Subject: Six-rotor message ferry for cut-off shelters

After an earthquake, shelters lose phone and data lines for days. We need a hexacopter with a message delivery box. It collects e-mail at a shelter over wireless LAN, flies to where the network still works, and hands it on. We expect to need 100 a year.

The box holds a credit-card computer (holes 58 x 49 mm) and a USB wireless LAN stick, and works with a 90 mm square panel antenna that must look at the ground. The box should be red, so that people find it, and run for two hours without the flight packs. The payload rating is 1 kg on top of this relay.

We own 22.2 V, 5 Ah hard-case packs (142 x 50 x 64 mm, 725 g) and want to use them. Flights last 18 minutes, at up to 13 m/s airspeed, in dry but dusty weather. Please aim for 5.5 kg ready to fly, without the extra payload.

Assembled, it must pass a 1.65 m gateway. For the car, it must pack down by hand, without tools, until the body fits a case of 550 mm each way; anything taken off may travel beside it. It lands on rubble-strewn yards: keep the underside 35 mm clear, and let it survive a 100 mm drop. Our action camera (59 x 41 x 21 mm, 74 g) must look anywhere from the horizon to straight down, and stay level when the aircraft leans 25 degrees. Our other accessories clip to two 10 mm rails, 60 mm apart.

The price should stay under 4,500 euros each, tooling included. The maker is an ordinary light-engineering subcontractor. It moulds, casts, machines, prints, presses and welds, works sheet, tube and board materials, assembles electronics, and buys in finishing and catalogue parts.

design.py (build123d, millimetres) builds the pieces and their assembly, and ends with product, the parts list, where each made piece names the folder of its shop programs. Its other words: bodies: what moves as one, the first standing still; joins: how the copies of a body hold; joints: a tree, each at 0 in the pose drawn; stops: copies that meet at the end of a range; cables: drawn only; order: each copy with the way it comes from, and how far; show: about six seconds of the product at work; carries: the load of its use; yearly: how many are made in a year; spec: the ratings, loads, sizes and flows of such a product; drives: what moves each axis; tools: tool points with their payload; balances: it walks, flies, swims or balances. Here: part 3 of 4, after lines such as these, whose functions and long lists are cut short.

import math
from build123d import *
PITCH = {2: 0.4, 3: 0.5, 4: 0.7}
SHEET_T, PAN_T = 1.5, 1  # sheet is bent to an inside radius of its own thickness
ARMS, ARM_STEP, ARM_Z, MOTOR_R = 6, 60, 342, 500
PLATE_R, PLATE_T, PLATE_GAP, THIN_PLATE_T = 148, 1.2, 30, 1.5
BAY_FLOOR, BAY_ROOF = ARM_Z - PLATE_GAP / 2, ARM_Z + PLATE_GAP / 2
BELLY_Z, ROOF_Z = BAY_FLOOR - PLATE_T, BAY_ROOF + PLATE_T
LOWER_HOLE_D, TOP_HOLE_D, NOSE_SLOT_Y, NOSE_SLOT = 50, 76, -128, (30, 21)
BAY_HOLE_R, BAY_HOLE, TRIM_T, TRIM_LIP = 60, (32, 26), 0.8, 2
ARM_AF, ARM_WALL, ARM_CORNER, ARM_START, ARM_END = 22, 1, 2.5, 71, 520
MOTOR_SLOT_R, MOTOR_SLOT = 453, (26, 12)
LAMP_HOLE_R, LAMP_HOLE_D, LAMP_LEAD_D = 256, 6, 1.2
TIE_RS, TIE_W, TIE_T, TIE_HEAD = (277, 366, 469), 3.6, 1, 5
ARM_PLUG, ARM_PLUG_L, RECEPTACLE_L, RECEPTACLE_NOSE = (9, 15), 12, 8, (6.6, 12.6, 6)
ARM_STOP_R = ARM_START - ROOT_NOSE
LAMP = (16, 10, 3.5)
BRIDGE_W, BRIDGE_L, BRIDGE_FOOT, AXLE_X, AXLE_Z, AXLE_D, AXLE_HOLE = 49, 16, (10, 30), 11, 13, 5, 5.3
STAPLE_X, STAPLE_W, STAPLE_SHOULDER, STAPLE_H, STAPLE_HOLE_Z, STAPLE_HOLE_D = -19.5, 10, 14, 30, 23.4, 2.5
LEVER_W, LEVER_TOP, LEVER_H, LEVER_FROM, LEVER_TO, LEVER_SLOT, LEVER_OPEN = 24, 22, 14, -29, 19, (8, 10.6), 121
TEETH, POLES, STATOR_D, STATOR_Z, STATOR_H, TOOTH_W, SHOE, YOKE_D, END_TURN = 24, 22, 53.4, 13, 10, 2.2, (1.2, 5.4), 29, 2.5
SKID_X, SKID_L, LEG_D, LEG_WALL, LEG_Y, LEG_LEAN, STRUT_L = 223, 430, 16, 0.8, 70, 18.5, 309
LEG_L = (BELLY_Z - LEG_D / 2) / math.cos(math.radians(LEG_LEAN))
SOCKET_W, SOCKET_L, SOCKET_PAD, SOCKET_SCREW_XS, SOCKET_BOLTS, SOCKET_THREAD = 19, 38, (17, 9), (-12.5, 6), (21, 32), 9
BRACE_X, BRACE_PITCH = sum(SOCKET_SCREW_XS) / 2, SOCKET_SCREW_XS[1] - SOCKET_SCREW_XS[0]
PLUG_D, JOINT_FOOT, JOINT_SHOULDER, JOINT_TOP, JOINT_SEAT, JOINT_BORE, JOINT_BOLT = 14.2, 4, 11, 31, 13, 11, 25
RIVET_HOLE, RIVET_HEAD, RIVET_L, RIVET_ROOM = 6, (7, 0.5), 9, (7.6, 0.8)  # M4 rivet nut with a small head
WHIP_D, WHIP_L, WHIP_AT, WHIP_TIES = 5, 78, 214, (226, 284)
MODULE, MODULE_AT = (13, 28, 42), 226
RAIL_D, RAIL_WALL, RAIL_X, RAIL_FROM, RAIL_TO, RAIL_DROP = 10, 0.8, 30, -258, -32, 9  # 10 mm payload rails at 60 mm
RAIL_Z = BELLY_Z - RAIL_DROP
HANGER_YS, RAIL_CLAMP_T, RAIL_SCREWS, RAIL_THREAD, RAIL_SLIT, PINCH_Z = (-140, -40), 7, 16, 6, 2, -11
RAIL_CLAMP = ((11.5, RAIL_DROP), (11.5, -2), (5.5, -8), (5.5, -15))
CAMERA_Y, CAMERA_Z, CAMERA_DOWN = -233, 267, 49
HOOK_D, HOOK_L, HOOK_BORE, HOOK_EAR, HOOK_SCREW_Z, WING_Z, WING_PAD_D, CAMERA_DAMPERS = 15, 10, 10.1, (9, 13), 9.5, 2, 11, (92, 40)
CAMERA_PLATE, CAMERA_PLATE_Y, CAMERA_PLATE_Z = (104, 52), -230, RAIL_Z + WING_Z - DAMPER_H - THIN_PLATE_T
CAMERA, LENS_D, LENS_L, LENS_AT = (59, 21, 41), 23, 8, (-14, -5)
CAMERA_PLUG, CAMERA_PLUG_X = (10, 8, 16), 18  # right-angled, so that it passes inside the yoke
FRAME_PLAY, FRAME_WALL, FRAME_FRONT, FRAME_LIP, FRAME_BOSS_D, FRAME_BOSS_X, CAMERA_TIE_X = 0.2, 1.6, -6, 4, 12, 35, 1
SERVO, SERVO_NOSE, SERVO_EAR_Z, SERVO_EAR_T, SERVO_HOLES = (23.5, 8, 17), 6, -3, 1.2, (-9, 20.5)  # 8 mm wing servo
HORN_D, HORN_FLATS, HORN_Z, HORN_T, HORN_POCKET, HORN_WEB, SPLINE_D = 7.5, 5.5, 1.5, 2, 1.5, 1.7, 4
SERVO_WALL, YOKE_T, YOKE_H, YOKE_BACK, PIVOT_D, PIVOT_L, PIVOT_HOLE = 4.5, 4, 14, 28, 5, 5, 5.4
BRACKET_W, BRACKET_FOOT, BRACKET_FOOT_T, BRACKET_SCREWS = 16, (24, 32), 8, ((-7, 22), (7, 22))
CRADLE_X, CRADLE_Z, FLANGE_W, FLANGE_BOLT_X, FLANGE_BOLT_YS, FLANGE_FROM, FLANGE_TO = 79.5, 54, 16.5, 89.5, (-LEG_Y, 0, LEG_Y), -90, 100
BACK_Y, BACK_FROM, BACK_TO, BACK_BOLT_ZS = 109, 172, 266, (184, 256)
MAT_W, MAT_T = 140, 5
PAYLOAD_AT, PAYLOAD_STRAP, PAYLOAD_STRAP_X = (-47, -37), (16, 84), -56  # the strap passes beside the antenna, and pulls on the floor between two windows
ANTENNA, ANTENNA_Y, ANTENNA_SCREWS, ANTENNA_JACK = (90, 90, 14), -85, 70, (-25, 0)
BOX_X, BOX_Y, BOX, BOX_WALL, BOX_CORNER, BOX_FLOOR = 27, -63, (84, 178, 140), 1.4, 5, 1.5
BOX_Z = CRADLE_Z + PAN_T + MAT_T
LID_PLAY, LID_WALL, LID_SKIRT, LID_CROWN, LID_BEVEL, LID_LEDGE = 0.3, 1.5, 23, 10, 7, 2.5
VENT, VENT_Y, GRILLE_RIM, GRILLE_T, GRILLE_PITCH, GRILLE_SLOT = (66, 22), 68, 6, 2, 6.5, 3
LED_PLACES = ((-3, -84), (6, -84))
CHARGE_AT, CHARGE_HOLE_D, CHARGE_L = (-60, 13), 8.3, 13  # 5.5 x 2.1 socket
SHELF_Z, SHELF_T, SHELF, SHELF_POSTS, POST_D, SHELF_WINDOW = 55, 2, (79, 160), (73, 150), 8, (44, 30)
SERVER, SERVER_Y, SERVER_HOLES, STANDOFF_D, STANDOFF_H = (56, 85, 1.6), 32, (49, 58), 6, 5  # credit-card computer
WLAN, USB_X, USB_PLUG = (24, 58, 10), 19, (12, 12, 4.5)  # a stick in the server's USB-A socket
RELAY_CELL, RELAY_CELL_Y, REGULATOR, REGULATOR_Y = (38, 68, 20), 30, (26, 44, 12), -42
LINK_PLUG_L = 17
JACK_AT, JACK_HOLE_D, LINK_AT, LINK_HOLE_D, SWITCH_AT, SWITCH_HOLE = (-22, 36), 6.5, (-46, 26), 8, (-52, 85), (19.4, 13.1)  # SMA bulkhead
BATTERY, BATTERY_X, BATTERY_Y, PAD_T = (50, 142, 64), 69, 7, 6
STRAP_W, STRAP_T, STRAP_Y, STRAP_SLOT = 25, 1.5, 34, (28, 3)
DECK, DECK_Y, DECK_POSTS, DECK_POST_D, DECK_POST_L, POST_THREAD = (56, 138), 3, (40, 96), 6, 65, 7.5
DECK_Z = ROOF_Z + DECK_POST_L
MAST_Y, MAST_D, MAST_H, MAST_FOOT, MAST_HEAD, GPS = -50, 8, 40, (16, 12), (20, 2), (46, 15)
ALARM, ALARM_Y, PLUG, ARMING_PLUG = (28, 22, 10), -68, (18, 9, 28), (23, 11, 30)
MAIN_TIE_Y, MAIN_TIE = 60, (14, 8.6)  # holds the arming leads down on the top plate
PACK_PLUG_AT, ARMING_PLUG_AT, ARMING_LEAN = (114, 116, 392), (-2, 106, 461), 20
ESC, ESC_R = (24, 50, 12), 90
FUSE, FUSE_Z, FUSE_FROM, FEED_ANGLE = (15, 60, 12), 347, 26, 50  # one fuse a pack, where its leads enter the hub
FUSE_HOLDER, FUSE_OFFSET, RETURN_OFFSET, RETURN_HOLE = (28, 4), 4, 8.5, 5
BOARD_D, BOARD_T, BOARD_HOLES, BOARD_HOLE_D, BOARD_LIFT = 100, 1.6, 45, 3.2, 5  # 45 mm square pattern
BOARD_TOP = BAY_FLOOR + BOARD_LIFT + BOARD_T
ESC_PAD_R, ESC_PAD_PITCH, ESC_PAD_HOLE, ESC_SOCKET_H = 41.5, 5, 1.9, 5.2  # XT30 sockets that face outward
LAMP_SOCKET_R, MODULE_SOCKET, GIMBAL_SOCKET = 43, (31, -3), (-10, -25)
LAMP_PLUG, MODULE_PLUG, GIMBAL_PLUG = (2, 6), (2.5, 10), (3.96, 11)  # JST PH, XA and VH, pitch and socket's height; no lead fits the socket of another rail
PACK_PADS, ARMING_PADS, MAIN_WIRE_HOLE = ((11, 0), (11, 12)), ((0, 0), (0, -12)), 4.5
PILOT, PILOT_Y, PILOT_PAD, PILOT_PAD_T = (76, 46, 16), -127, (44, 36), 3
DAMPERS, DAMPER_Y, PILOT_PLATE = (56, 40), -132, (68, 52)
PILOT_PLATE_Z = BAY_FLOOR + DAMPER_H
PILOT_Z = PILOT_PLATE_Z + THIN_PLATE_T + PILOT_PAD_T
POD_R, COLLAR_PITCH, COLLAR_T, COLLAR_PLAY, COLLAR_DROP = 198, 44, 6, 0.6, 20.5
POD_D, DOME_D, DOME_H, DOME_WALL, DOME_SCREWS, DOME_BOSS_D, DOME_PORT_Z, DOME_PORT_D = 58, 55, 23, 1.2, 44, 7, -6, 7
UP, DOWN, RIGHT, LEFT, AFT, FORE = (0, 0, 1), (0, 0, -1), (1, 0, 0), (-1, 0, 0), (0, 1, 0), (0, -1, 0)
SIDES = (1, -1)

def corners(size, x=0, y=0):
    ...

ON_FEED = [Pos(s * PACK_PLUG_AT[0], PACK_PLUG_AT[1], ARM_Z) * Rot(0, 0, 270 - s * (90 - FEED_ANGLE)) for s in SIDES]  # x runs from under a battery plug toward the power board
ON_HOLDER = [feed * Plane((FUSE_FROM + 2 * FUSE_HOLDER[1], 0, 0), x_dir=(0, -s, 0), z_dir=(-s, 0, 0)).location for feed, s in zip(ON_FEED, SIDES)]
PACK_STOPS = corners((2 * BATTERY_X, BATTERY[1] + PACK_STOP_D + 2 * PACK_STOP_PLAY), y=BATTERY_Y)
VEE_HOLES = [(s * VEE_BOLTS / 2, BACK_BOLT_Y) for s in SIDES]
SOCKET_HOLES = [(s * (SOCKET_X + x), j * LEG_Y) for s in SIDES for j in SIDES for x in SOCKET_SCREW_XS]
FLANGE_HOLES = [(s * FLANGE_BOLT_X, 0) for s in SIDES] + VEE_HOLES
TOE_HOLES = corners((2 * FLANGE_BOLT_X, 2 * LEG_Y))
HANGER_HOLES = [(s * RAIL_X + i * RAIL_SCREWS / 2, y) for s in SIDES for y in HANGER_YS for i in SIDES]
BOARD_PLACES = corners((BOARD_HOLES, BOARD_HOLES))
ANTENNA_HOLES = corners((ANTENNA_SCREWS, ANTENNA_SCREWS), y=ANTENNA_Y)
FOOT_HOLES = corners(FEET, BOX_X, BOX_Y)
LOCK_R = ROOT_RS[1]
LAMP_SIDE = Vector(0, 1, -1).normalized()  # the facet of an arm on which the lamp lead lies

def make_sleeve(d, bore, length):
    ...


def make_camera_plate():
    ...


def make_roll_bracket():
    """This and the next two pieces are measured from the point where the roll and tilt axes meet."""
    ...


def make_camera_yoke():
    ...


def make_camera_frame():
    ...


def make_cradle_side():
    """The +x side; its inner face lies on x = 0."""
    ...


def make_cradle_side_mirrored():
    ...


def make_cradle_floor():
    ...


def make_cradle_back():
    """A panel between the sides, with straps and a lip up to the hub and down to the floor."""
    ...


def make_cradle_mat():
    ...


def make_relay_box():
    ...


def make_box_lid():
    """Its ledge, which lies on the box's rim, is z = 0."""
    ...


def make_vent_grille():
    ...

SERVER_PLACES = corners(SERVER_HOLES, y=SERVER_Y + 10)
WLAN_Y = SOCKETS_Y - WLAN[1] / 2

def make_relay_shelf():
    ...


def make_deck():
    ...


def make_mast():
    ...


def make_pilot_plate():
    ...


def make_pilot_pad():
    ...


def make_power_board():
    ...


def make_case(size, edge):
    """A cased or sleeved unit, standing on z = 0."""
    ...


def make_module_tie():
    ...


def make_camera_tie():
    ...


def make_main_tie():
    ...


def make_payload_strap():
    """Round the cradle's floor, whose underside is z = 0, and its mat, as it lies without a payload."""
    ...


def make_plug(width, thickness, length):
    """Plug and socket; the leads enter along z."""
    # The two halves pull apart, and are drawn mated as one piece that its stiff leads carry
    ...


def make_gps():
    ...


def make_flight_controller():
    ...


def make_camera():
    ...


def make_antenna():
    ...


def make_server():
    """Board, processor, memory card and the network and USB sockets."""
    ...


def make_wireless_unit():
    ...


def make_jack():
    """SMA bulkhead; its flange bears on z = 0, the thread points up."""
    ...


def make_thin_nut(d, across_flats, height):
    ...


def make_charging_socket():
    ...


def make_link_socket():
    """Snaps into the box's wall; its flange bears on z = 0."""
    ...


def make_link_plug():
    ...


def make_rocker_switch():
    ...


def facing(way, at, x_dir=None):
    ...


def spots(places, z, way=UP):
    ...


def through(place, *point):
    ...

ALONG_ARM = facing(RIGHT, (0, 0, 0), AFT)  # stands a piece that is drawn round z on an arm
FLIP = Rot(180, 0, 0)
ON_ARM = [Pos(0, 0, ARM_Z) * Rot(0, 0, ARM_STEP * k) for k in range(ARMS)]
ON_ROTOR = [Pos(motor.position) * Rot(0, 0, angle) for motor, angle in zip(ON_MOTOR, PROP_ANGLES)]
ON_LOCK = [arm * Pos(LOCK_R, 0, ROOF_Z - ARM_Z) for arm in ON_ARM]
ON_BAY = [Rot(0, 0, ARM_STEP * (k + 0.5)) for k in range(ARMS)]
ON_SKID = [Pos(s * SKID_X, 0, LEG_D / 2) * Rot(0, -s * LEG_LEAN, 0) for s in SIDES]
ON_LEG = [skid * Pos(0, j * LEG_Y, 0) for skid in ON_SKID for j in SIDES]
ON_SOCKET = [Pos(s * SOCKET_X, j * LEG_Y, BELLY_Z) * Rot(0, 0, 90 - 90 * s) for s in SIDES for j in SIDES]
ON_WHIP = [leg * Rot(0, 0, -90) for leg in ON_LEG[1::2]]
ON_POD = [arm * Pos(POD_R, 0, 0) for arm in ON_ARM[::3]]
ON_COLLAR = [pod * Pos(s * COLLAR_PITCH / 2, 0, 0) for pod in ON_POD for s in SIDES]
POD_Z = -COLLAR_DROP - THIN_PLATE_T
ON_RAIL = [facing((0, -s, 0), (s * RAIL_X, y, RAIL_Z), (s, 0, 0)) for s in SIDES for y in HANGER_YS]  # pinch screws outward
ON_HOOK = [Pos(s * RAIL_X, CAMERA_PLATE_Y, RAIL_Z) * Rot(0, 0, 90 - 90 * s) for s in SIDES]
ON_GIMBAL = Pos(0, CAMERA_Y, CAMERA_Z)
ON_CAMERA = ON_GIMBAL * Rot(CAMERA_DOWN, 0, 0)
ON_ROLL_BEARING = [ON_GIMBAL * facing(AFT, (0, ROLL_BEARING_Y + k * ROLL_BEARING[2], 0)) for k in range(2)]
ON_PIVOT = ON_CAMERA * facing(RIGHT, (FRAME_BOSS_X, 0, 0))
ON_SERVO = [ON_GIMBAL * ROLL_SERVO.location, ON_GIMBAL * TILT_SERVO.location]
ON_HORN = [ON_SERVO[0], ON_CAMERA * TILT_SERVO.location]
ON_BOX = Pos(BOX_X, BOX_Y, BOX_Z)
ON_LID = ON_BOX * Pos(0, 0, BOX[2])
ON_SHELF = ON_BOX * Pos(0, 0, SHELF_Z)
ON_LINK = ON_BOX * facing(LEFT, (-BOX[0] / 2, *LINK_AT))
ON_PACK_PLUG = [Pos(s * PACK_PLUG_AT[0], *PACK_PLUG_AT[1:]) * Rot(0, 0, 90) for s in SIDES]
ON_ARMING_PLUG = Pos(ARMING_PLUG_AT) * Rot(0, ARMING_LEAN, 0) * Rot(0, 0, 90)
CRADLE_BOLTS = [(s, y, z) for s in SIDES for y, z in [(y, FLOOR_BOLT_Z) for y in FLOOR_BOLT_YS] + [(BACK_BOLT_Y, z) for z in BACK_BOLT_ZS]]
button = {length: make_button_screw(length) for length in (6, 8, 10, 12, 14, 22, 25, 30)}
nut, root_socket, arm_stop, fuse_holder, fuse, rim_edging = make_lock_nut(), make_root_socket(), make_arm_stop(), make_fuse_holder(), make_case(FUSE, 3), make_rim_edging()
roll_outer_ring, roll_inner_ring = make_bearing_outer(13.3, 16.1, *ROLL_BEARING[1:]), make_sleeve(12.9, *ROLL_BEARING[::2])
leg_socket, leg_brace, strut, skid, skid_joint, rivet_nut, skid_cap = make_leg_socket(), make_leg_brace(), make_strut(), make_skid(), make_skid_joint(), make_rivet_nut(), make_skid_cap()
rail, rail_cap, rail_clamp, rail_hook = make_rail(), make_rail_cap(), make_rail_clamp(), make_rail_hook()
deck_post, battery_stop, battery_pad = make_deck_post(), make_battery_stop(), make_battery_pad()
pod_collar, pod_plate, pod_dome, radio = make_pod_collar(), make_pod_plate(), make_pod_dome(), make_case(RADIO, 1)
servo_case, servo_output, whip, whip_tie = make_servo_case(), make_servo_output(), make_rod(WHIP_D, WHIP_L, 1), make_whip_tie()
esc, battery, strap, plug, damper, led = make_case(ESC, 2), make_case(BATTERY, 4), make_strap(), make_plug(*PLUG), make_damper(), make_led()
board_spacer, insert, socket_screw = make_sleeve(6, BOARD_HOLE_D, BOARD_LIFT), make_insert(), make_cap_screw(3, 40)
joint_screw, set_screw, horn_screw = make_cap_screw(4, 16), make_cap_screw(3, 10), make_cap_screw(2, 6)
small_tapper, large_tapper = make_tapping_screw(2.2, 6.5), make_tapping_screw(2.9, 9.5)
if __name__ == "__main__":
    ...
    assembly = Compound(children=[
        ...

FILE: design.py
        *[place * leg_socket for place in ON_SOCKET],  # Leg socket
        *[place * Pos(BRACE_X, 0, ARM_Z - BELLY_Z) * Rot(90, 0, 0) * leg_brace for place in ON_SOCKET],  # Leg brace
        *[place * socket_screw for place in spots(SOCKET_HOLES, ROOF_Z)],  # Socket screw
        *[leg * facing(FORE, (0, -SOCKET_W / 2, LEG_L - along)) * button[25] for leg in ON_LEG for along in SOCKET_BOLTS],  # Socket bolt
        *[leg * facing(AFT, (0, SOCKET_W / 2, LEG_L - along)) * nut for leg in ON_LEG for along in SOCKET_BOLTS],  # Socket nut
        *[leg * Pos(0, 0, JOINT_SHOULDER) * strut for leg in ON_LEG],  # Strut
        *[leg * facing(FORE, (0, -LEG_D / 2, JOINT_BOLT)) * button[22] for leg in ON_LEG],  # Strut bolt
        *[leg * facing(AFT, (0, LEG_D / 2, JOINT_BOLT)) * nut for leg in ON_LEG],  # Strut nut
        *[leg * skid_joint for leg in ON_LEG],  # Skid joint
        *[leg * Pos(0, 0, JOINT_SEAT) * joint_screw for leg in ON_LEG],  # Joint screw
        *[leg * Pos(0, 0, LEG_D / 2) * rivet_nut for leg in ON_LEG],  # Rivet nut
        *[place * skid for place in ON_SKID],  # Skid
        *[place * facing((0, -j, 0), (0, j * SKID_L / 2, 0)) * skid_cap for place in ON_SKID for j in SIDES],  # Skid cap
        *[place * Pos((LEG_D + WHIP_D) / 2, 0, WHIP_AT) * whip for place in ON_WHIP],  # Whip antenna
        *[place * Pos(0, 0, z) * whip_tie for place in ON_WHIP for z in WHIP_TIES],  # Whip tie
        ON_LEG[0] * Pos((LEG_D + MODULE[0]) / 2, 0, MODULE_AT - MODULE[2] / 2) * make_case(MODULE, 1),  # Power module-1
        ON_LEG[0] * Pos(0, 0, MODULE_AT) * make_module_tie(),  # Module tie-1

        *[facing(AFT, (s * RAIL_X, RAIL_FROM, RAIL_Z)) * rail for s in SIDES],  # Rail
        *[facing(AFT, (s * RAIL_X, RAIL_FROM, RAIL_Z)) * rail_cap for s in SIDES],  # Rail cap
        *[place * rail_clamp for place in ON_RAIL],  # Rail clamp
        *[place * facing(RIGHT, (RAIL_CLAMP[-1][0], PINCH_Z, 0)) * button[12] for place in ON_RAIL],  # Pinch screw
        *[place * button[6] for place in spots(HANGER_HOLES, BAY_FLOOR)],  # Rail screw
        *[place * rail_hook for place in ON_HOOK],  # Rail hook
        *[place * facing(RIGHT, (HOOK_EAR[0] / 2, 0, HOOK_SCREW_Z)) * button[14] for place in ON_HOOK],  # Hook bolt
        *[place * facing(LEFT, (-HOOK_EAR[0] / 2, 0, HOOK_SCREW_Z), AFT) * nut for place in ON_HOOK],  # Hook nut
        *[place * damper for place in spots(corners(CAMERA_DAMPERS, y=CAMERA_PLATE_Y), CAMERA_PLATE_Z + THIN_PLATE_T)],  # Camera damper
        Pos(0, CAMERA_PLATE_Y, CAMERA_PLATE_Z) * make_camera_plate(),  # Camera plate-1
        ON_GIMBAL * make_roll_bracket(),  # Roll bracket-1
        *[Pos(x, CAMERA_Y + y, CAMERA_PLATE_Z + THIN_PLATE_T) * large_tapper for x, y in BRACKET_SCREWS],  # Bracket screw
        *[place * servo_case for place in ON_SERVO],  # Servo case
        *[place * servo_output for place in ON_HORN],  # Servo output
        *[place * Pos(x, 0, SERVO_EAR_Z - SERVO_EAR_T) * FLIP * small_tapper for place in ON_SERVO for x in SERVO_HOLES],  # Servo screw
        *[place * Pos(0, 0, HORN_Z + HORN_T + HORN_WEB) * horn_screw for place in ON_HORN],  # Hub screw
        *[place * roll_outer_ring for place in ON_ROLL_BEARING],  # Roll bearing outer ring
        *[place * roll_inner_ring for place in ON_ROLL_BEARING],  # Roll bearing inner ring
        ON_GIMBAL * make_camera_yoke(),  # Camera yoke-1
        ON_CAMERA * make_camera_frame(),  # Camera frame-1
        ON_PIVOT * insert,  # Pivot insert-1
        ON_PIVOT * make_sleeve(PIVOT_D, 3.2, PIVOT_L),  # Pivot bush-1
        ON_PIVOT * Pos(0, 0, PIVOT_L) * button[10],  # Pivot screw-1
        ON_CAMERA * make_camera(),  # Camera-1
        ON_CAMERA * Pos(CAMERA_PLUG_X, (CAMERA[1] + CAMERA_PLUG[1]) / 2, -CAMERA_PLUG[2] / 2) * make_case(CAMERA_PLUG, 1.5),  # Camera plug-1
        ON_CAMERA * Pos(CAMERA_TIE_X, 0, 0) * ALONG_ARM * make_camera_tie(),  # Camera tie-1

        Pos(CRADLE_X, 0, 0) * make_cradle_side(),  # Left cradle side-1
        Pos(-CRADLE_X, 0, 0) * make_cradle_side_mirrored(),  # Right cradle side-1
        Pos(0, 0, CRADLE_Z) * make_cradle_floor(),  # Cradle floor-1
        Pos(0, BACK_Y, 0) * make_cradle_back(),  # Cradle back-1
        *[place * button[8] for place in [facing((s, 0, 0), (s * (CRADLE_X + PAN_T), y, z)) for s, y, z in CRADLE_BOLTS] + spots(VEE_HOLES, CRADLE_Z, DOWN)],  # Cradle bolt
        *[place * nut for place in [facing((-s, 0, 0), (s * (CRADLE_X - PAN_T), y, z)) for s, y, z in CRADLE_BOLTS] + spots(VEE_HOLES, CRADLE_Z + 2 * PAN_T)],  # Cradle nut
        *[place * button[8] for place in spots(FLANGE_HOLES, BAY_FLOOR)],  # Flange bolt
        *[place * nut for place in spots(FLANGE_HOLES, BELLY_Z - PAN_T, DOWN)],  # Flange nut
        *[place * button[10] for place in spots(TOE_HOLES, BELLY_Z - PAN_T, DOWN)],  # Toe screw
        Pos(0, 0, CRADLE_Z + PAN_T) * make_cradle_mat(),  # Cradle mat-1
        Pos(PAYLOAD_STRAP_X, PAYLOAD_AT[1], CRADLE_Z) * make_payload_strap(),  # Payload strap-1
        Pos(0, ANTENNA_Y, CRADLE_Z) * make_antenna(),  # Panel antenna-1
        *[place * button[6] for place in spots(ANTENNA_HOLES, CRADLE_Z + PAN_T)],  # Antenna screw
        ON_BOX * make_relay_box(),  # Relay box-1
        *[place * insert for place in spots(FOOT_HOLES, BOX_Z - MAT_T, DOWN)],  # Box insert
        *[place * button[6] for place in spots(FOOT_HOLES, CRADLE_Z, DOWN)],  # Box screw
        ON_LID * make_box_lid(),  # Box lid-1
        ON_LID * Pos(0, VENT_Y, LID_CROWN) * make_vent_grille(),  # Vent grille-1
        *[ON_LID * Pos(x, y, LID_CROWN - LID_WALL - 1) * led for x, y in LED_PLACES],  # Status lamp
        ON_SHELF * make_relay_shelf(),  # Relay shelf-1
        *[ON_SHELF * place * large_tapper for place in spots(corners(SHELF_POSTS), SHELF_T)],  # Shelf screw
        ON_SHELF * Pos(0, SERVER_Y, SHELF_T + STANDOFF_H) * make_server(),  # Server-1
        *[ON_SHELF * place * small_tapper for place in spots(SERVER_PLACES, SHELF_T + STANDOFF_H + SERVER[2])],  # Server screw
        ON_SHELF * Pos(USB_X, WLAN_Y, SHELF_T + STANDOFF_H) * make_wireless_unit(),  # Wireless LAN unit-1
        ON_BOX * Pos(0, RELAY_CELL_Y, BOX_FLOOR) * make_case(RELAY_CELL, 6),  # Relay battery-1
        ON_BOX * Pos(12, REGULATOR_Y, BOX_FLOOR) * make_case(REGULATOR, 1),  # Relay regulator-1
        ON_BOX * facing(LEFT, (BOX_WALL - BOX[0] / 2, *JACK_AT)) * make_jack(),  # Antenna jack-1
        ON_BOX * facing(LEFT, (-BOX[0] / 2, *JACK_AT)) * make_thin_nut(6.35, 8, 2),  # Jack nut-1
        ON_BOX * facing(LEFT, (-BOX[0] / 2, *CHARGE_AT)) * make_charging_socket(),  # Charging socket-1
        ON_BOX * facing(RIGHT, (BOX_WALL - BOX[0] / 2, *CHARGE_AT)) * make_thin_nut(8, 13, 4),  # Charging nut-1
        ON_LINK * make_link_socket(),  # Link socket-1
        ON_LINK * make_link_plug(),  # Link plug-1
        ON_BOX * facing(LEFT, (-BOX[0] / 2, *SWITCH_AT), AFT) * make_rocker_switch(),  # Relay switch-1

        Pos(0, 0, BAY_FLOOR + BOARD_LIFT) * make_power_board(),  # Power board-1
        *[place * board_spacer for place in spots(BOARD_PLACES, BAY_FLOOR)],  # Board spacer
        *[place * button[14] for place in spots(BOARD_PLACES, BOARD_TOP)],  # Board bolt
        *[place * nut for place in spots(BOARD_PLACES, BELLY_Z, DOWN)],  # Board nut
        *[bay * Pos(ESC_R, 0, BAY_FLOOR) * esc for bay in ON_BAY],  # Speed controller
        *[place * fuse_holder for place in ON_HOLDER],  # Fuse holder
        *[feed * Pos(FUSE_FROM + FUSE[1] / 2, s * FUSE_OFFSET, FUSE_Z - ARM_Z - FUSE[2] / 2) * Rot(0, 0, 90) * fuse for feed, s in zip(ON_FEED, SIDES)],  # Pack fuse
        *[place * damper for place in spots(corners(DAMPERS, y=DAMPER_Y), BAY_FLOOR)],  # Damper
        Pos(0, DAMPER_Y, PILOT_PLATE_Z) * make_pilot_plate(),  # Controller plate-1
        Pos(0, PILOT_Y, PILOT_Z - PILOT_PAD_T) * make_pilot_pad(),  # Controller pad-1
        Pos(0, PILOT_Y, PILOT_Z) * make_flight_controller(),  # Flight controller-1

        *[place * deck_post for place in spots(corners(DECK_POSTS), ROOF_Z)],  # Deck post
        *[place * button[8] for place in spots(corners(DECK_POSTS), BAY_ROOF, DOWN) + spots(corners(DECK_POSTS), DECK_Z + PLATE_T)],  # Post screw
        Pos(0, 0, DECK_Z) * make_deck(),  # Deck-1
        Pos(0, MAST_Y, DECK_Z + PLATE_T) * make_mast(),  # Mast-1
        Pos(0, MAST_Y, DECK_Z) * FLIP * button[8],  # Mast screw-1
        Pos(0, MAST_Y, DECK_Z + PLATE_T + MAST_H) * make_gps(),  # Satellite receiver-1
        Pos(0, ALARM_Y, ROOF_Z) * make_case(ALARM, 1),  # Voltage alarm-1
        *[place * battery_stop for place in spots(PACK_STOPS, ROOF_Z)],  # Battery stop
        *[place * button[8] for place in spots(PACK_STOPS, BAY_ROOF, DOWN)],  # Stop screw
        facing(FORE, (0, MAIN_TIE_Y, BAY_ROOF), RIGHT) * make_main_tie(),  # Main tie-1
        *[Pos(s * BATTERY_X, BATTERY_Y, ROOF_Z + PAD_T * (s < 0)) * Rot(0, 90 - 90 * s, 0) * battery_pad for s in SIDES],  # Battery pad
        *[Pos(s * BATTERY_X, BATTERY_Y, ROOF_Z + PAD_T) * battery for s in SIDES],  # Flight battery

        *[Pos(s * BATTERY_X, STRAP_Y, BAY_ROOF) * strap for s in SIDES],  # Battery strap
        *[place * plug for place in ON_PACK_PLUG],  # Battery plug
        ON_ARMING_PLUG * make_plug(*ARMING_PLUG),  # Arming plug-1

        *[place * ALONG_ARM * pod_collar for place in ON_COLLAR],  # Pod collar
        *[place * Pos(0, 0, ARM_AF / 2 + 10) * set_screw for place in ON_COLLAR],  # Collar screw
        *[place * Pos(0, 0, POD_Z) * FLIP * button[8] for place in ON_COLLAR],  # Pod screw
        *[pod * Pos(0, 0, POD_Z) * pod_plate for pod in ON_POD],  # Pod plate
        *[pod * Pos(0, 0, POD_Z) * pod_dome for pod in ON_POD],  # Pod dome
        *[pod * Pos(0, s * DOME_SCREWS / 2, -COLLAR_DROP) * small_tapper for pod in ON_POD for s in SIDES],  # Dome screw
        ON_POD[0] * Pos(0, 0, POD_Z) * FLIP * radio,  # Telemetry radio-1
        ON_POD[1] * Pos(0, 0, POD_Z) * FLIP * radio,  # Control receiver-1
    ])

# ---------------------------------------------------------------- pieces
LAMINATE, ALLOY, EXTRUDED, SHEET, STRONG = "phenolic laminate", "aluminium 6061-T6", "aluminium 6063-T6", "aluminium 5052-H32", "aluminium 7075-T6"
CARBON, BLACK, BLACK_ALLOY, BRIGHT, GOLD, PALE = "#1b1b1d plastic", "black plastic", "#18181a anodised aluminium", "aluminium", "#d9a659 anodised aluminium", "#c9c7c4 anodised aluminium"
MADE = {
    "Lower plate": (STRONG, BLACK_ALLOY), "Top plate": (STRONG, BLACK_ALLOY), "Deck": (STRONG, "#55575a anodised aluminium"), "Controller plate": (LAMINATE, CARBON),
    "Camera plate": (LAMINATE, CARBON), "Pod plate": (LAMINATE, CARBON), "Arm tube": (EXTRUDED, BLACK_ALLOY), "Rail": (ALLOY, BLACK_ALLOY),
    "Root socket": (ALLOY, "#3a3a3c anodised aluminium"), "Arm stop": ("PA12", BLACK), "Fuse holder": ("PA12", BLACK),
    "Lock bridge": (SHEET, "#77797c anodised aluminium"), "Lock lever": (SHEET, "#4c5c6c anodised aluminium"), "Lock barrel": (ALLOY, BRIGHT), "Lock axle": (ALLOY, BRIGHT), "Lock pin": (ALLOY, BRIGHT),
    "Root insert": ("PA12", BLACK), "Tip sleeve": (ALLOY, BRIGHT), "Tip strip": (SHEET, BRIGHT),
    "Motor base": (ALLOY, GOLD), "Motor bell": (ALLOY, BLACK_ALLOY), "Flux ring": ("mild steel S235", "#18181a paint"), "Motor shaft": ("stainless steel 420", "stainless steel"),
    "Bearing spacer": (ALLOY, BRIGHT), "Inner spacer": (ALLOY, BRIGHT), "Propeller adapter": (ALLOY, GOLD), "Propeller cap": (SHEET, BLACK_ALLOY),
    "Leg socket": (ALLOY, "#3a3a3c anodised aluminium"), "Leg brace": (ALLOY, BLACK_ALLOY), "Strut": (STRONG, BLACK_ALLOY), "Skid": (STRONG, BLACK_ALLOY), "Skid joint": (ALLOY, BLACK_ALLOY),
    "Skid cap": ("PVC", "#8b9096 plastic"), "Rail cap": ("PVC", "#8b9096 plastic"), "Rail clamp": (ALLOY, "#77797c anodised aluminium"),
    "Rail hook": ("PA12", "#55575a plastic"), "Roll bracket": ("PA12", BLACK), "Camera yoke": ("PA12", BLACK), "Camera frame": ("PA12", BLACK),
    "Left cradle side": (SHEET, PALE), "Right cradle side": (SHEET, PALE), "Cradle floor": (SHEET, PALE), "Cradle back": (SHEET, PALE), "Cradle mat": ("foam", "black foam"),
    "Relay box": ("PA12", "#c8101c plastic"), "Box lid": ("PA12", "#c8101c plastic"), "Vent grille": ("PA12", "#4a1416 plastic"), "Relay shelf": ("PA12", "white plastic"),
    "Power board": ("FR4", "green"), "Controller pad": ("foam", "black foam"), "Battery pad": ("foam", "black foam"),
    "Deck post": (ALLOY, BLACK_ALLOY), "Battery stop": ("acetal (POM)", BLACK), "Mast": (ALLOY, BLACK_ALLOY), "Pod collar": (ALLOY, BRIGHT), "Pod dome": ("PA12", BLACK),
}
# Through bolts have lock nuts. Screws in tapped metal go in with medium thread locker, the collar screws only finger-tight
STANDARD = {
    "ISO7380 M3x6": ("Root screw", "Rail screw", "Antenna screw", "Box screw"), "ISO7380 M3x8": ("Bridge screw", "Cradle bolt", "Flange bolt", "Post screw", "Stop screw", "Mast screw", "Pod screw"),
    "ISO7380 M3x10": ("Pivot screw", "Toe screw"), "ISO7380 M3x12": ("Pinch screw",), "ISO7380 M3x14": ("Board bolt", "Hook bolt"), "ISO7380 M3x22": ("Strut bolt",),
    "ISO7380 M3x25": ("Propeller screw", "Socket bolt"), "ISO7380 M3x30": ("Motor screw",),
    "ISO4762 M3x40": ("Socket screw",), "ISO4762 M4x16": ("Joint screw",), "ISO4762 M3x10": ("Collar screw",), "ISO4762 M2x6": ("Hub screw",),
    "ISO10511 M3": ("Socket nut", "Strut nut", "Cradle nut", "Flange nut", "Board nut", "Hook nut"),
    "TAPPING 2.2x6.5": ("Servo screw", "Server screw", "Dome screw"), "TAPPING 2.9x9.5": ("Bracket screw", "Shelf screw"),
    "DIN6799 3.2": ("Shaft clip",), "DIN6799 4": ("Axle clip",), "BEARING 6800": ("Roll bearing outer ring", "Roll bearing inner ring"),
    "INSERT M3x4": ("Box insert", "Pivot insert"), "SWITCH rocker": ("Relay switch",), "JACK 5.5x2.1": ("Charging socket",), "ISO4035 M8x1": ("Charging nut",),
}


def unit(name, finish, grams, **more):
    return {"bought": name, "finish": finish, "grams": grams, **more}


def tapped(d, pitch, start, end, male=False):
    return {"male": male, "d": d, "pitch": pitch, "from": list(start), "to": list(end)}


MOTOR_NAME, SERVO_NAME = "frameless brushless motor, 24 teeth, 22 poles, 22.2 V 500 W 240 rpm/V", "metal-gear servo 8 mm, 5 V 0.27 N m, with potentiometer"
MOTOR_BEARING_NAME = "shielded ball bearing MR115ZZ 5 x 11 x 4"
TIE = {"material": "PA6", "flexible": True}
DAMPER = unit("silicone damper ball 9 x 11", "#8b9096 rubber", 0.7, material="silicone")
UNITS = {
    "Stator": unit(MOTOR_NAME, "steel", 44), "Winding": unit(MOTOR_NAME, "#8a2c1c paint", 28),
    "Magnet ring": unit(MOTOR_NAME, "nickel", 24),
    "Bearing outer ring": unit(MOTOR_BEARING_NAME, "steel", 1.1, material="bearing steel 100Cr6"), "Bearing inner ring": unit(MOTOR_BEARING_NAME, "steel", 0.5, material="bearing steel 100Cr6"),
    "Anticlockwise propeller": unit("carbon propeller 19 x 6.5 in, anticlockwise, balanced", "#55565a plastic", 38),
    "Clockwise propeller": unit("carbon propeller 19 x 6.5 in, clockwise, balanced", "#55565a plastic", 38),
    "Arm plug": unit("keyed blind-mating plug, 3 contacts 30 A and 2 contacts 3 A", BLACK, 2.5), "Arm receptacle": unit("keyed blind-mating receptacle, 3 contacts 30 A and 2 contacts 3 A", BLACK, 2.5),
    "Slot grommet": unit("oval rubber grommet 26 x 12 for 1 mm wall", "black rubber", 0.3, material="rubber"), "Lamp grommet": unit("rubber grommet 6 for 1 mm wall", "black rubber", 0.1, material="rubber"),
    "Rivet nut": unit("rivet nut M4, knurled, small head, aluminium", BRIGHT, 0.5, threads=[tapped(4, PITCH[4], (0, 0, RIVET_HEAD[1]), (0, 0, -RIVET_L))]),
    "Shim": {"bought": "shim washer 5 x 7 x 0.5", "finish": "steel", "material": "spring steel"}, "Spring clip": unit("R-clip 1.2 mm, spring steel", "steel", 0.6, material="spring steel", flexible=True),
    "Position lamp": unit("LED position lamp 24 V 0.5 W", "white plastic", 1),
    "Arm tie": unit("cable tie 3.6 x 140", BLACK, 0.4, **TIE), "Whip tie": unit("cable tie 3.6 x 140", BLACK, 0.3, **TIE), "Main tie": unit("cable tie 3.6 x 140", BLACK, 0.3, **TIE),
    "Module tie": unit("cable tie 3.6 x 200", BLACK, 0.4, **TIE), "Camera tie": unit("releasable cable tie 3.6 x 200", BLACK, 0.5, **TIE),
    "Whip antenna": unit("sleeve dipole antenna 2.4 GHz", "#8b9096 plastic", 4), "Power module": unit("power module 6S to 5 V 3 A with voltage sensor", "#2c2c30 plastic", 24),
    "Servo case": unit(SERVO_NAME, "#4a464c plastic", 7),
    "Servo output": unit(SERVO_NAME, "steel", 1, threads=[tapped(2, PITCH[2], (0, 0, HORN_Z + HORN_T), (0, 0, HORN_Z + HORN_T - 5.5))]),
    "Camera": unit("action camera 5 V 2 W", "#77797c plastic", 74), "Camera plug": unit("right-angle USB plug", BLACK, 2),
    "Panel antenna": unit("panel antenna 2.4 GHz 50 ohm", "white plastic", 60, threads=[tapped(3, PITCH[3], (x, y, 0), (x, y, -6)) for x, y in corners((ANTENNA_SCREWS, ANTENNA_SCREWS))]),
    "Server": unit("single-board computer 5 V 3 W with flash card", "green plastic", 45), "Wireless LAN unit": unit("USB wireless LAN stick 5 V 2 W with antenna socket", BLACK, 25),
    "Relay battery": unit("lithium-ion battery 7.4 V 2.6 Ah with protection board and thermistor", "blue plastic", 100),
    "Relay regulator": unit("step-down regulator 5 V 3 A with fuse", BLACK, 14),
    "Antenna jack": unit("SMA bulkhead jack 50 ohm", "brass", 3, threads=[tapped(6.35, 0.706, (0, 0, 0), (0, 0, 11), male=True)]),
    "Jack nut": unit("SMA bulkhead nut 1/4-36", "brass", 0.5, threads=[tapped(6.35, 0.706, (0, 0, 0), (0, 0, 2))]),
    "Link socket": unit("keyed snap-in panel socket, 3 poles", BLACK, 1), "Link plug": unit("keyed latching plug, 3 poles", BLACK, 1.5),
    "Board spacer": unit("nylon spacer 6 x 3.2 x 5", "white plastic", 0.1, material="PA6"), "Damper": DAMPER, "Camera damper": DAMPER,
    "Speed controller": unit("brushless speed controller 6S 40 A", BLACK, 27),
    "Flight controller": unit("flight controller 5 V 2 W with gyroscopes, accelerometers and barometer", "#45474e plastic", 38),
    "Satellite receiver": unit("satellite receiver with compass 5 V", "#2c2c30 plastic", 26), "Voltage alarm": unit("low-voltage alarm with buzzer, two 6S packs", BLACK, 9),
    "Flight battery": unit("hard-case lithium polymer battery 22.2 V 5 Ah 25C with balance lead", "#141416 plastic", 725),
    "Battery strap": unit("hook-and-loop strap 25 x 400", "#222224 fabric", 7, material="fabric"),
    "Payload strap": unit("hook-and-loop strap 16 x 600", "#222224 fabric", 7, material="fabric"),
    "Battery plug": unit("EC5 plug pair 120 A, keyed", "#2446a8 plastic", 12), "Arming plug": unit("EC8 socket with bridging plug, main switch 170 A", "#2446a8 plastic", 26),
    "Pack fuse": unit("MIDI fuse 70 A 32 V, between ring lugs in an insulating sleeve", BLACK, 18), "Status lamp": unit("LED 3 mm with built-in resistor, 5 V", "green plastic", 0.1),
    "Hub edging": unit("nylon grommet strip for 1.2 mm sheet, 238 long", BLACK, 1.5, **TIE), "Nose edging": unit("nylon grommet strip for 1.2 mm sheet, 84 long", BLACK, 0.5, **TIE),
    "Rim edging": unit("nylon grommet strip for 1.2 mm sheet, 31 long", BLACK, 0.2, **TIE),
    "Pivot bush": unit("brass spacer 5 x 3.2 x 5", "brass", 0.5, material="brass C360"),
    "Telemetry radio": unit("telemetry radio 5 V 0.5 W", BLACK, 8), "Control receiver": unit("radio control receiver 5 V", BLACK, 8),
}

# ---------------------------------------------------------------- wiring
RED, DARK, WHITE = "#c81e28 rubber", "black rubber", "#e4e2de rubber"
PHASE_D, PHASE_PITCH, PACK_LEAD_D, MAIN_LEAD_D = 3.3, 3.4, 4.4, 6.4  # silicone wire: 14, 12 and 8 AWG
ARM_BODIES = ["left arm", "rear left arm", "rear right arm", "right arm", "front right arm", "front left arm"]


def lead(d, finish, *points, on=Location(), body="frame", ends_on=None):
    """A cable along straight runs between the points, each corner rounded as widely as its neighbours allow."""
    points = [through(on, *p) for p in points]
    runs = [b - a for a, b in zip(points, points[1:])]
    half = [0, *(math.tan(math.radians(u.get_angle(v)) / 2) for u, v in zip(runs, runs[1:])), 0]
    room = [0.98 * run.length / max(a + b, 1e-9) for run, a, b in zip(runs, half, half[1:])]
    way = [(points[0], runs[0])]
    for k in range(1, len(runs)):
        cut = half[k] * min(room[k - 1], room[k], 5 * d if runs[k - 1].length + runs[k].length > 150 else 12 * d)
        way += [(points[k] - runs[k - 1].normalized() * cut, runs[k - 1]), (points[k] + runs[k].normalized() * cut, runs[k])]
    way = way[:1] + [b for a, b in zip(way, way[1:]) if min((b[0] - a[0]).length, (b[0] - points[-1]).length) > 1] + [(points[-1], runs[-1])]
    return {"d": d, "finish": finish, "through": [[ends_on if ends_on and p is points[-1] else body, list(p), list(v.normalized())] for p, v in way]}


def in_bay(k, r, across, z):
    return tuple(through(ON_BAY[k], r, across, z))


def arm_leads(k):
    """From the arm's plug: three phases inside the tube, and the lamp's two leads, which leave it half way."""
    def on_facet(x, out, j):
        return tuple(Vector(x, 0, 0) + LAMP_SIDE * out + Vector(0, 1, 1).normalized() * j * (LAMP_LEAD_D / 2 + 0.05))
    outside, inside, plug = ARM_AF / 2 + LAMP_LEAD_D / 2 + 0.1, 6.5, ARM_STOP_R + ARM_PLUG_L
    phases = [lead(PHASE_D, DARK, (plug, 1.5, PHASE_PITCH * i), (LOCK_R + 20, 1.5, PHASE_PITCH * i), (POD_R, PHASE_PITCH * i, 3), (MOTOR_SLOT_R - 15, PHASE_PITCH * i, 0.5),
                   (MOTOR_SLOT_R + 7, PHASE_PITCH * i, 16), (MOTOR_R - 28, PHASE_PITCH * i, 16), (MOTOR_R - 20, PHASE_PITCH * i, ARM_AF / 2 + STATOR_Z - END_TURN),
                   on=ON_ARM[k], body=ARM_BODIES[k]) for i in (-1, 0, 1)]
    light = [lead(LAMP_LEAD_D, colour, (plug, -2.5, j - 3), (LOCK_R + 20, -2.5, j - 5), on_facet(LAMP_HOLE_R - 30, inside, j), on_facet(LAMP_HOLE_R - 2.5, inside, j), on_facet(LAMP_HOLE_R + 1.6, outside + 2, j),
                  on_facet(LAMP_HOLE_R + 8, outside + 2, j), on_facet(TIE_RS[0] - 5, outside, j), on_facet(MOTOR_R - 26, outside, j), (MOTOR_R - 12, 9 + 0.7 * j, -22), (ARM_END + 3, 9 + 0.7 * j, -22),
                  (ARM_END + 3, 9 + 0.7 * j, -13), (MOTOR_R + 4 - 1.5 * j, LAMP[1] / 2, -16), on=ON_ARM[k], body=ARM_BODIES[k]) for j, colour in zip(SIDES, (RED, DARK))]
    return phases + light


def bay_leads(k):
    """Phases and lamp leads to an arm's receptacle, and its controller's supply and signal."""
    rear, near, socket_z = ARM_STOP_R - RECEPTACLE_L, ESC_R - ESC[0] / 2, BOARD_TOP + ESC_SOCKET_H / 2
    phases = [lead(PHASE_D, DARK, (rear, 1.5, z), (rear - 11, 1.5, z), (rear - 11, 18, z - 1), in_bay(0, near, -9.5, z + BAY_FLOOR + ESC[2] / 2 - ARM_Z), on=ON_ARM[k]) for z in (-PHASE_PITCH, 0, PHASE_PITCH)]
    light = [lead(LAMP_LEAD_D, colour, (LAMP_SOCKET_R + j * LAMP_PLUG[0] / 2, 0, BOARD_TOP + LAMP_PLUG[1] - ARM_Z), (LAMP_SOCKET_R + j * LAMP_PLUG[0] / 2, 0, 4 - j), (rear, -2.5, -3 - j), on=ON_ARM[k])
             for j, colour in zip(SIDES, (RED, DARK))]
    supply = [lead(PHASE_D, colour, (ESC_PAD_R, s * ESC_PAD_PITCH / 2, socket_z), (near - 14, s * ESC_PAD_PITCH / 2, socket_z), (near, 7 + s * ESC_PAD_PITCH / 2, BAY_FLOOR + ESC[2] / 2), on=ON_BAY[k])
              for s, colour in zip(SIDES, (DARK, RED))]
    x, level = (2, 0, -2, -4, 6, 4)[k], ARM_Z + 4
    middle = {0: [(25, 20), (25, -8)], 1: [(6.7, 24), (6.7, -18)], 2: [(-26, 10), (-17, -33)], 3: [(-22, -18), (-19, -35)]}.get(k, [in_bay(k, 28, 4, level)[:2]])  # round the main leads and the servo rail's plug
    start = [(x, -ESC_R + 6, BAY_FLOOR + ESC[2]), (x, -ESC_R + 6, level)] if k == 4 else [in_bay(k, near, 16, BAY_FLOOR + 9), in_bay(k, 57, 9, level), *[(*p, level) for p in middle], (x, -42, level)]
    return phases + light + supply + [lead(1.5, WHITE, *start, (x, PILOT_BACK, level))]


def pack_leads(s):
    """From one battery to its plug, and from there in between the plates, the plus lead through its fuse, to the power board."""
    def fed(along, across):
        return tuple(through(ON_FEED[0], along, across, FUSE_Z - ARM_Z))
    x, y, z = PACK_PLUG_AT
    paths, level, rear = [], ARM_Z + 9.5, BATTERY_Y + BATTERY[1] / 2
    for j, colour, across, pad in zip((-1, 1), (RED, DARK), (FUSE_OFFSET, -RETURN_OFFSET), PACK_PADS):
        pin = y + j * PLUG[0] / 4
        up = [(80 - 2.5 * j, rear, z + 8), (80 - 2.5 * j, pin - 11, z + 10), (92, pin - 3, z + 28), (x, pin, z + 28), (x, pin, z + PLUG[2] / 2)]
        down = [(x, pin, z - PLUG[2] / 2), fed(3, across), fed(FUSE_FROM - 6, across), fed(FUSE_FROM, across)]
        inward = [fed(FUSE_FROM + FUSE[1], across + 2 * (j > 0)), fed(FUSE_FROM + FUSE[1] + 12, across + 5 * (j > 0)), (*pad, level), (*pad, BOARD_TOP)]
        paths += [(colour, path) for path in ((up, down, inward) if colour == RED else (up, down[:-1] + [fed(FUSE_FROM + 15, across)] + inward))]
    return [lead(PACK_LEAD_D, colour, *[(s * a, b, c) for a, b, c in path]) for colour, path in paths]


def side_leads(s):
    """A pod's data lead and antenna lead, and a battery's balance lead."""
    port, level = ARM_Z + POD_Z + DOME_PORT_Z, ARM_Z + 10
    data = [(1.6, colour, [(POD_R - 9, -9, port + 0.9 + j), (POD_R - 29, -29, port + 0.9 + j), (152, -42, 334 + j), (132, -54, level + j), (52, -28, level + j), (20, -20, level + j), (12, -50, level + j), (12, PILOT_BACK, level + j)])
            for j, colour in ((0.85, RED), (-0.85, DARK))]
    top = through(ON_WHIP[0], (LEG_D + WHIP_D) / 2, 0, WHIP_AT + WHIP_L)
    coax = [(POD_R - 9, -9, port - 1.7), (POD_R - 31, -31, port - 1.7), (top.X + 2, top.Y - 14, top.Z + 16), tuple(top)]
    balance = [(ALARM[0] / 2, ALARM_Y, ROOF_Z + 6), (30, ALARM_Y + 3, ROOF_Z + 8), (BATTERY_X - BATTERY[0] / 2, -52, ROOF_Z + 16)]
    return [lead(d, colour, *[(s * a, b, c) for a, b, c in path]) for d, colour, path in (*data, (1.4, DARK, coax), (2.2, WHITE, balance))]


def nose_lead(i, colour, *rest, ends_on=None):
    """Out of the flight controller's side, under it, and down through the nose toward the camera."""
    y, z, low = PILOT_Y - 15 + 1.5 * i, PILOT_Z + 8, BAY_FLOOR + 6
    return lead(1.4, colour, (PILOT[0] / 2, y, z), (48, y - 1, z), (48, y - 1, low), (35, DAMPER_Y + 1.5 * i, low), (1.5 * i, NOSE_SLOT_Y + 1.5 * i, low), (1.5 * i, NOSE_SLOT_Y + 1.5 * i, RAIL_Z - 14), *rest, ends_on=ends_on)


def under_arming_plug(j, z=None):
    """One of its terminals, or the point at that height in line with it."""
    back = (ARMING_PLUG_AT[2] - z) / math.cos(math.radians(ARMING_LEAN)) if z else ARMING_PLUG[2] / 2
    return tuple(through(ON_ARMING_PLUG, j * ARMING_PLUG[0] / 4, 0, -back))


def out_of_socket(at, plug, way, z):
    """From the pin that lies that way from a socket's middle, up to that height."""
    x, y = (a + w * plug[0] / 2 for a, w in zip(at, way))
    return (x, y, BOARD_TOP + plug[1]), (x, y, z)


MAIN_Z = ROOF_Z + TRIM_T + MAIN_LEAD_D / 2
PILOT_BACK, PILOT_TOP, GPS_Z = PILOT_Y + PILOT[1] / 2, PILOT_Z + PILOT[2], DECK_Z + PLATE_T + MAST_H
MODULE_TOP = through(ON_LEG[0], (LEG_D + MODULE[0]) / 2, 0, MODULE_AT + MODULE[2] / 2)
LINK_IN, JACK_OUT = through(ON_LINK, 0, 0, LINK_PLUG_L), through(ON_BOX, BOX_WALL - BOX[0] / 2 - 11, *JACK_AT)
SERVER_Z = SHELF_Z + SHELF_T + STANDOFF_H + SERVER[2]
HEADER_X, HEADER_TOP, SWITCH_X = 24.5, SERVER_Z + 8.5, 17.1 - BOX[0] / 2
# Supply rails
#   22.2 V, 26 A in hover and 140 A at the drives' peak: two 5 Ah packs in parallel, each with an EC5 plug, 12 AWG leads and its own 70 A fuse, to the power board.
#     The 170 A arming plug lies in the common plus line (8 AWG): pulling it cuts all drives. The packs have no cut-off, which would drop the aircraft; they are charged off it, and flown as a pair within 0.3 V.
#   22.2 V, 23 A a motor, each through a 30 A fuse and an XT30 socket on the board: six 40 A controllers (14 AWG). A shorted one drops out alone.
#   22.2 V, 0.15 A, through a resettable fuse of their own: six position lamps (JST PH; two leads to each arm's receptacle, and on from its plug).
#   22.2 V, 0.4 A, through a fuse of its own: the power module (JST XA), whose 5 V feeds only the flight controller, satellite receiver, telemetry radio and control receiver.
#   5 V, 2 A, from a fused converter on the power board (JST VH), to the flight controller's isolated servo rail: both servos (three leads each) and the camera.
#   7.4 V, 1 A, relay battery, charged through its socket; by the relay switch to its regulator; 5 V, 3 A from there: server, and through it the wireless LAN unit and two status lamps.
# Each motor: three phases from its controller, through the arm's receptacle and plug; the controller has a signal lead from the flight controller. No brakes or encoders.
# The transmitter's motor-cut switch acts through the control receiver. The alarm watches both balance leads. The white link gives the server the aircraft's position, and unplugs at the box.
# Balance, link, coaxial and controller signal cables are drawn as one strand each; the receivers' and radios' signal cores, and the one that brings the packs' voltage from the power module to the flight controller, go with their supply leads
# The small keyed plugs at the board and the units are left undrawn; a pod's leads are unplugged at its port before a side arm is drawn out
CABLES = [
    *[cable for k in range(ARMS) for cable in arm_leads(k) + bay_leads(k)],
    *[cable for s in SIDES for cable in pack_leads(s) + side_leads(s)],
    *[lead(MAIN_LEAD_D, colour, (*pad, BOARD_TOP), (j * (MAIN_LEAD_D / 2 + 0.1), pad[1], MAIN_Z), (j * (MAIN_LEAD_D / 2 + 0.1), under_arming_plug(j)[1], MAIN_Z), under_arming_plug(j, DECK_Z - 5), under_arming_plug(j))
      for j, colour, pad in zip(SIDES, (DARK, RED), ARMING_PADS)],
    *[cable for j, colour in zip(SIDES, (DARK, RED)) for cable in (
        lead(1.8, colour, *out_of_socket(MODULE_SOCKET, MODULE_PLUG, (0, -j), 349), (62, 22 - j, 349), (100, 46 - j, 344), (MODULE_TOP.X, 59 - j, 344), (MODULE_TOP.X, LEG_Y - 7 - j, MODULE_TOP.Z)),
        lead(1.6, colour, (MODULE_TOP.X, LEG_Y + j, MODULE_TOP.Z), (MODULE_TOP.X, 64 + j, 343), (100, 52 + j, 347), (60, 27 + j, 352), (24 - j, -8, 353), (8 - j, -40, 354), (8 - j, PILOT_BACK, 354)),
        lead(1.6, colour, *out_of_socket(GIMBAL_SOCKET, GIMBAL_PLUG, (j, 0), 355), (-8 + j, PILOT_BACK, 354)))],
    *[cable for j, colour in ((1.5, DARK), (0, RED), (-1.5, WHITE)) for cable in (
        nose_lead(j / 1.5, colour, (j, -150, CAMERA_Z + 13), tuple(through(ON_SERVO[0], 11, -j, -SERVO[2]))),
        nose_lead(-j / 1.5 - 3, colour, (-20 - j, -176 + j, RAIL_Z - 17), (-62 - j, -208 + j, RAIL_Z - 14), (-67 - j, CAMERA_Y + 8 + j, RAIL_Z - 22), (-68, CAMERA_Y + 8 + j, CAMERA_Z),
                  tuple(through(ON_SERVO[1], 8 + j, 0, -SERVO[2])), ends_on="camera yoke"))],
    *[nose_lead(j / 2 + 2.5, colour, (CAMERA_PLUG_X + j, -185, CAMERA_Z + 22), (CAMERA_PLUG_X + j, CAMERA_Y + 8, CAMERA_Z + 31),
                *[tuple(through(ON_CAMERA, CAMERA_PLUG_X + j, (CAMERA[1] + CAMERA_PLUG[1]) / 2, up)) for up in (30, CAMERA_PLUG[2] / 2)], ends_on="camera") for j, colour in zip(SIDES, (RED, DARK))],
    *[lead(1.4, colour, (GPS[0] / 2, MAST_Y + 11 + j, GPS_Z + 5), (35 + j, MAST_Y + 15 + j, GPS_Z + 5), (35 + j, MAST_Y + 16, DECK_Z - 10), (34 + j, -72, ROOF_Z + 18),
           (24 + j, PILOT_BACK - 2, ROOF_Z + 16), (24 + j, PILOT_BACK - 2, PILOT_TOP)) for j, colour in zip(SIDES, (RED, DARK))],
    lead(2, WHITE, (-PILOT[0] / 2, PILOT_Y - 18, PILOT_Z + 6), (-66, -154, PILOT_Z + 4), (-72, -152, BELLY_Z - 14), (-122, -102, 296), (-138, -98, 200), (-112, -104, 140), (-62, LINK_IN.Y, LINK_IN.Z), tuple(LINK_IN)),
    lead(2, WHITE, tuple(JACK_OUT), (JACK_OUT.X - 18, ANTENNA_Y, JACK_OUT.Z), (JACK_OUT.X - 18, ANTENNA_Y, JACK_OUT.Z - 17), (ANTENNA_JACK[0], ANTENNA_Y, CRADLE_Z + 17), (ANTENNA_JACK[0], ANTENNA_Y, CRADLE_Z + 6)),
    *[lead(d, colour, *path, on=ON_BOX) for d, colour, path in (
        (1.6, RED, ((-8, RELAY_CELL_Y - RELAY_CELL[1] / 2, 12), (-8, -26, 12), (-12, -26, SWITCH_AT[1]), (-12, SWITCH_AT[0] + 2.5, SWITCH_AT[1]), (SWITCH_X, SWITCH_AT[0] + 2.5, SWITCH_AT[1]))),
        (1.6, RED, ((SWITCH_X, SWITCH_AT[0] - 2.5, SWITCH_AT[1]), (-5, SWITCH_AT[0] - 2.5, SWITCH_AT[1]), (-5, -26, SWITCH_AT[1]), (3, -28, BOX_FLOOR + REGULATOR[2]))),
        (1.6, DARK, ((8, RELAY_CELL_Y - RELAY_CELL[1] / 2, 10), (8, REGULATOR_Y + REGULATOR[1] / 2, 10))),
        *[(1.6, colour, ((2 + j, -22, BOX_FLOOR + REGULATOR[2]), (2 + j, -22, HEADER_TOP + 16), (HEADER_X + j, SERVER_Y - 8, HEADER_TOP + 16), (HEADER_X + j, SERVER_Y - 8, HEADER_TOP))) for j, colour in zip(SIDES, (RED, DARK))],
        *[(1.6, colour, ((CHARGE_L - BOX[0] / 2, CHARGE_AT[0] + j, CHARGE_AT[1]), (-16 - j, CHARGE_AT[0] + j, CHARGE_AT[1]), (-16 - j, -30, CHARGE_AT[1] - 3), (-12.5 - j, -12, CHARGE_AT[1] - 3),
                         (-12.5 - j, RELAY_CELL_Y - RELAY_CELL[1] / 2, CHARGE_AT[1] - 3))) for j, colour in zip(SIDES, (RED, DARK))],
        (2, WHITE, ((9 - BOX[0] / 2, *LINK_AT), (-25, *LINK_AT), (-27, -27, 44), (-27, -27, HEADER_TOP + 24), (HEADER_X, SERVER_Y - 2, HEADER_TOP + 24), (HEADER_X, SERVER_Y - 2, HEADER_TOP))),
        (1.8, DARK, ((BOX_WALL - BOX[0] / 2 + 8, *JACK_AT), (-21, -23, JACK_AT[1]), (-21, -23, SERVER_Z + 3), (-21, WLAN_Y - 20, SERVER_Z + 3), (USB_X - WLAN[0] / 2, WLAN_Y - 20, SERVER_Z + 3))),
        *[(1.2, colour, ((x + j, y, BOX[2] + LID_CROWN - LID_WALL - 5), (x + j, y, BOX[2] - 20), (HEADER_X + j, SERVER_Y + 12 + x, HEADER_TOP + 30), (HEADER_X + j, SERVER_Y + 12 + x, HEADER_TOP)))
          for x, y in LED_PLACES for j, colour in zip(SIDES, (RED, DARK))])],
]


# ---------------------------------------------------------------- joints and order of assembly
RADIOS, CLIP_OUT, PIN_OUT, ARM_OUT = ("Telemetry radio-1", "Control receiver-1"), 75, 30, 70


def copies(name, *numbers):
    return [f"{name}-{n}" for n in numbers]


def first(name, count):
    return copies(name, *range(1, count + 1))


def share(name, k, each=1):
    """The copies of a piece that belong to arm, leg or pod number k."""
    return copies(name, *range(k * each + 1, (k + 1) * each + 1))


def put(names, way=None, travel=30, on=Location(), **more):
    step = {"put": [names] if isinstance(names, str) else names, **more}
    return {**step, "from": list(through(on, *way) - on.position), "travel": travel} if way else step


def propeller(k):
    return f"{('Anticlockwise', 'Clockwise')[k % 2]} propeller-{k // 2 + 1}"


def rotor_parts(k):
    single = ("Motor bell", "Flux ring", "Magnet ring", "Motor shaft", "Inner spacer", "Shim", "Shaft clip", "Propeller adapter", "Propeller cap")
    return [f"{name}-{k + 1}" for name in single] + [propeller(k)] + share("Bearing inner ring", k, 2) + share("Propeller screw", k, 2)


def arm_parts(k):
    single = ("Arm tube", "Root insert", "Arm plug", "Slot grommet", "Lamp grommet", "Tip strip", "Position lamp", "Motor base", "Stator", "Winding", "Bearing spacer")
    pod = [f"Pod plate-{k // 3 + 1}", f"Pod dome-{k // 3 + 1}", RADIOS[k // 3]] + [copy for name in ("Pod collar", "Collar screw", "Pod screw", "Dome screw") for copy in share(name, k // 3, 2)]
    return ([f"{name}-{k + 1}" for name in single] + [copy for name in ("Tip sleeve", "Motor screw", "Bearing outer ring") for copy in share(name, k, 2)]
            + share("Arm tie", k, len(TIE_RS)) + pod * (k % 3 == 0))


def lock_bodies(k):
    n = k + 1
    return {ARM_BODIES[k]: arm_parts(k), f"lock clip {n}": [f"Spring clip-{n}"], f"lock lever {n}": [f"Lock lever-{n}"], f"lock pin {n}": [f"Lock pin-{n}"]}


def lock_joints(k):
    """The clip is drawn, the lever raised and the pin lifted; then the arm pulls out of its socket and off its receptacle."""
    def joint(name, kind, at, axis, travel, **more):
        return {"name": name, "type": kind, "on": "frame", "moves": name, "at": list(through(on, *at)), "axis": list(through(on, *axis) - on.position), "range": [0, travel], **more}
    n, on = k + 1, ON_LOCK[k]
    clip, lever, pin = {f"lock clip {n}": CLIP_OUT}, {f"lock lever {n}": LEVER_OPEN}, {f"lock pin {n}": PIN_OUT}
    return [joint(*clip, "slide", (STAPLE_X, 0, STAPLE_HOLE_Z), RIGHT, CLIP_OUT, loose=True),
            joint(*lever, "hinge", (AXLE_X, 0, AXLE_Z), AFT, LEVER_OPEN, holds_by="hand"),
            joint(*pin, "slide", (0, 0, 0), UP, PIN_OUT, comes_out=True, after=lever),
            joint(ARM_BODIES[k], "slide", (0, 0, ARM_Z - ROOF_Z), RIGHT, ARM_OUT, comes_out=True, after={**lever, **pin}, holds_by=[f"Lock pin-{n}", f"Arm tube-{n}"])]


def arm_joins(k):
    n = k + 1
    return [[f"Stator-{n}", f"Motor base-{n}", "glue"], [f"Flux ring-{n}", f"Motor bell-{n}", "glue"], [f"Magnet ring-{n}", f"Flux ring-{n}", "glue"],
            [f"Motor shaft-{n}", f"Motor bell-{n}", "press"], *[[ring, f"Motor base-{n}", "glue"] for ring in share("Bearing outer ring", k, 2)],
            [f"Root insert-{n}", f"Arm tube-{n}", "glue"], [f"Arm plug-{n}", f"Root insert-{n}", "glue"], [f"Arm receptacle-{n}", f"Arm stop-{n}", "glue"],
            [f"Slot grommet-{n}", f"Arm tube-{n}", "snap"], [f"Lamp grommet-{n}", f"Arm tube-{n}", "snap"],
            [f"Position lamp-{n}", f"Tip strip-{n}", "glue"], [f"Speed controller-{n}", "Lower plate-1", "glue"],
            *[[tie, f"Arm tube-{n}", "tie"] for tie in share("Arm tie", k, len(TIE_RS))]]


def arm_steps(k):
    n, (lower, upper) = k + 1, zip(share("Bearing outer ring", k, 2), share("Bearing inner ring", k, 2))
    sideways = list(through(ON_ROTOR[k], -5.5, 0, 0) - ON_ROTOR[k].position)
    pod = [put(collar, LEFT, 180, ON_ARM[k]) for collar in share("Pod collar", k // 3, 2)] + [put(share("Collar screw", k // 3, 2), UP)] if k % 3 == 0 else []
    # The finished bell is balanced with dabs of putty inside its rim
    return [{"group": f"bell {n}", "steps": [put(f"Motor bell-{n}"), put(f"Motor shaft-{n}", DOWN, 30), put(f"Flux ring-{n}", DOWN), put(f"Magnet ring-{n}", DOWN)]},
            {"group": f"stop {n}", "steps": [put(f"Arm stop-{n}"), put(f"Arm receptacle-{n}", LEFT, 20, ON_ARM[k])]},
            {"group": f"arm {n}", "steps": [
                put(f"Motor base-{n}"), put(list(upper), DOWN), put(f"Bearing spacer-{n}", DOWN), put(f"Inner spacer-{n}", DOWN), put(list(lower), DOWN),
                put([f"Stator-{n}", f"Winding-{n}"], UP), put(f"@bell {n}", UP, 40), put(f"Shim-{n}", DOWN), put(f"Shaft clip-{n}", path=[sideways, [0, 0, -10]]),
                put(f"Arm tube-{n}", DOWN), put(share("Tip sleeve", k, 2), DOWN), put(f"Tip strip-{n}", DOWN), put(share("Motor screw", k, 2), DOWN, 40),
                put(f"Slot grommet-{n}", UP, 10), put(f"Lamp grommet-{n}", LAMP_SIDE, 10, ON_ARM[k]), put(f"Root insert-{n}", LEFT, 20, ON_ARM[k]), put(f"Arm plug-{n}", LEFT, 20, ON_ARM[k]),
                put(f"Position lamp-{n}", DOWN), put(share("Arm tie", k, len(TIE_RS)), in_place="tied"), *pod]}]
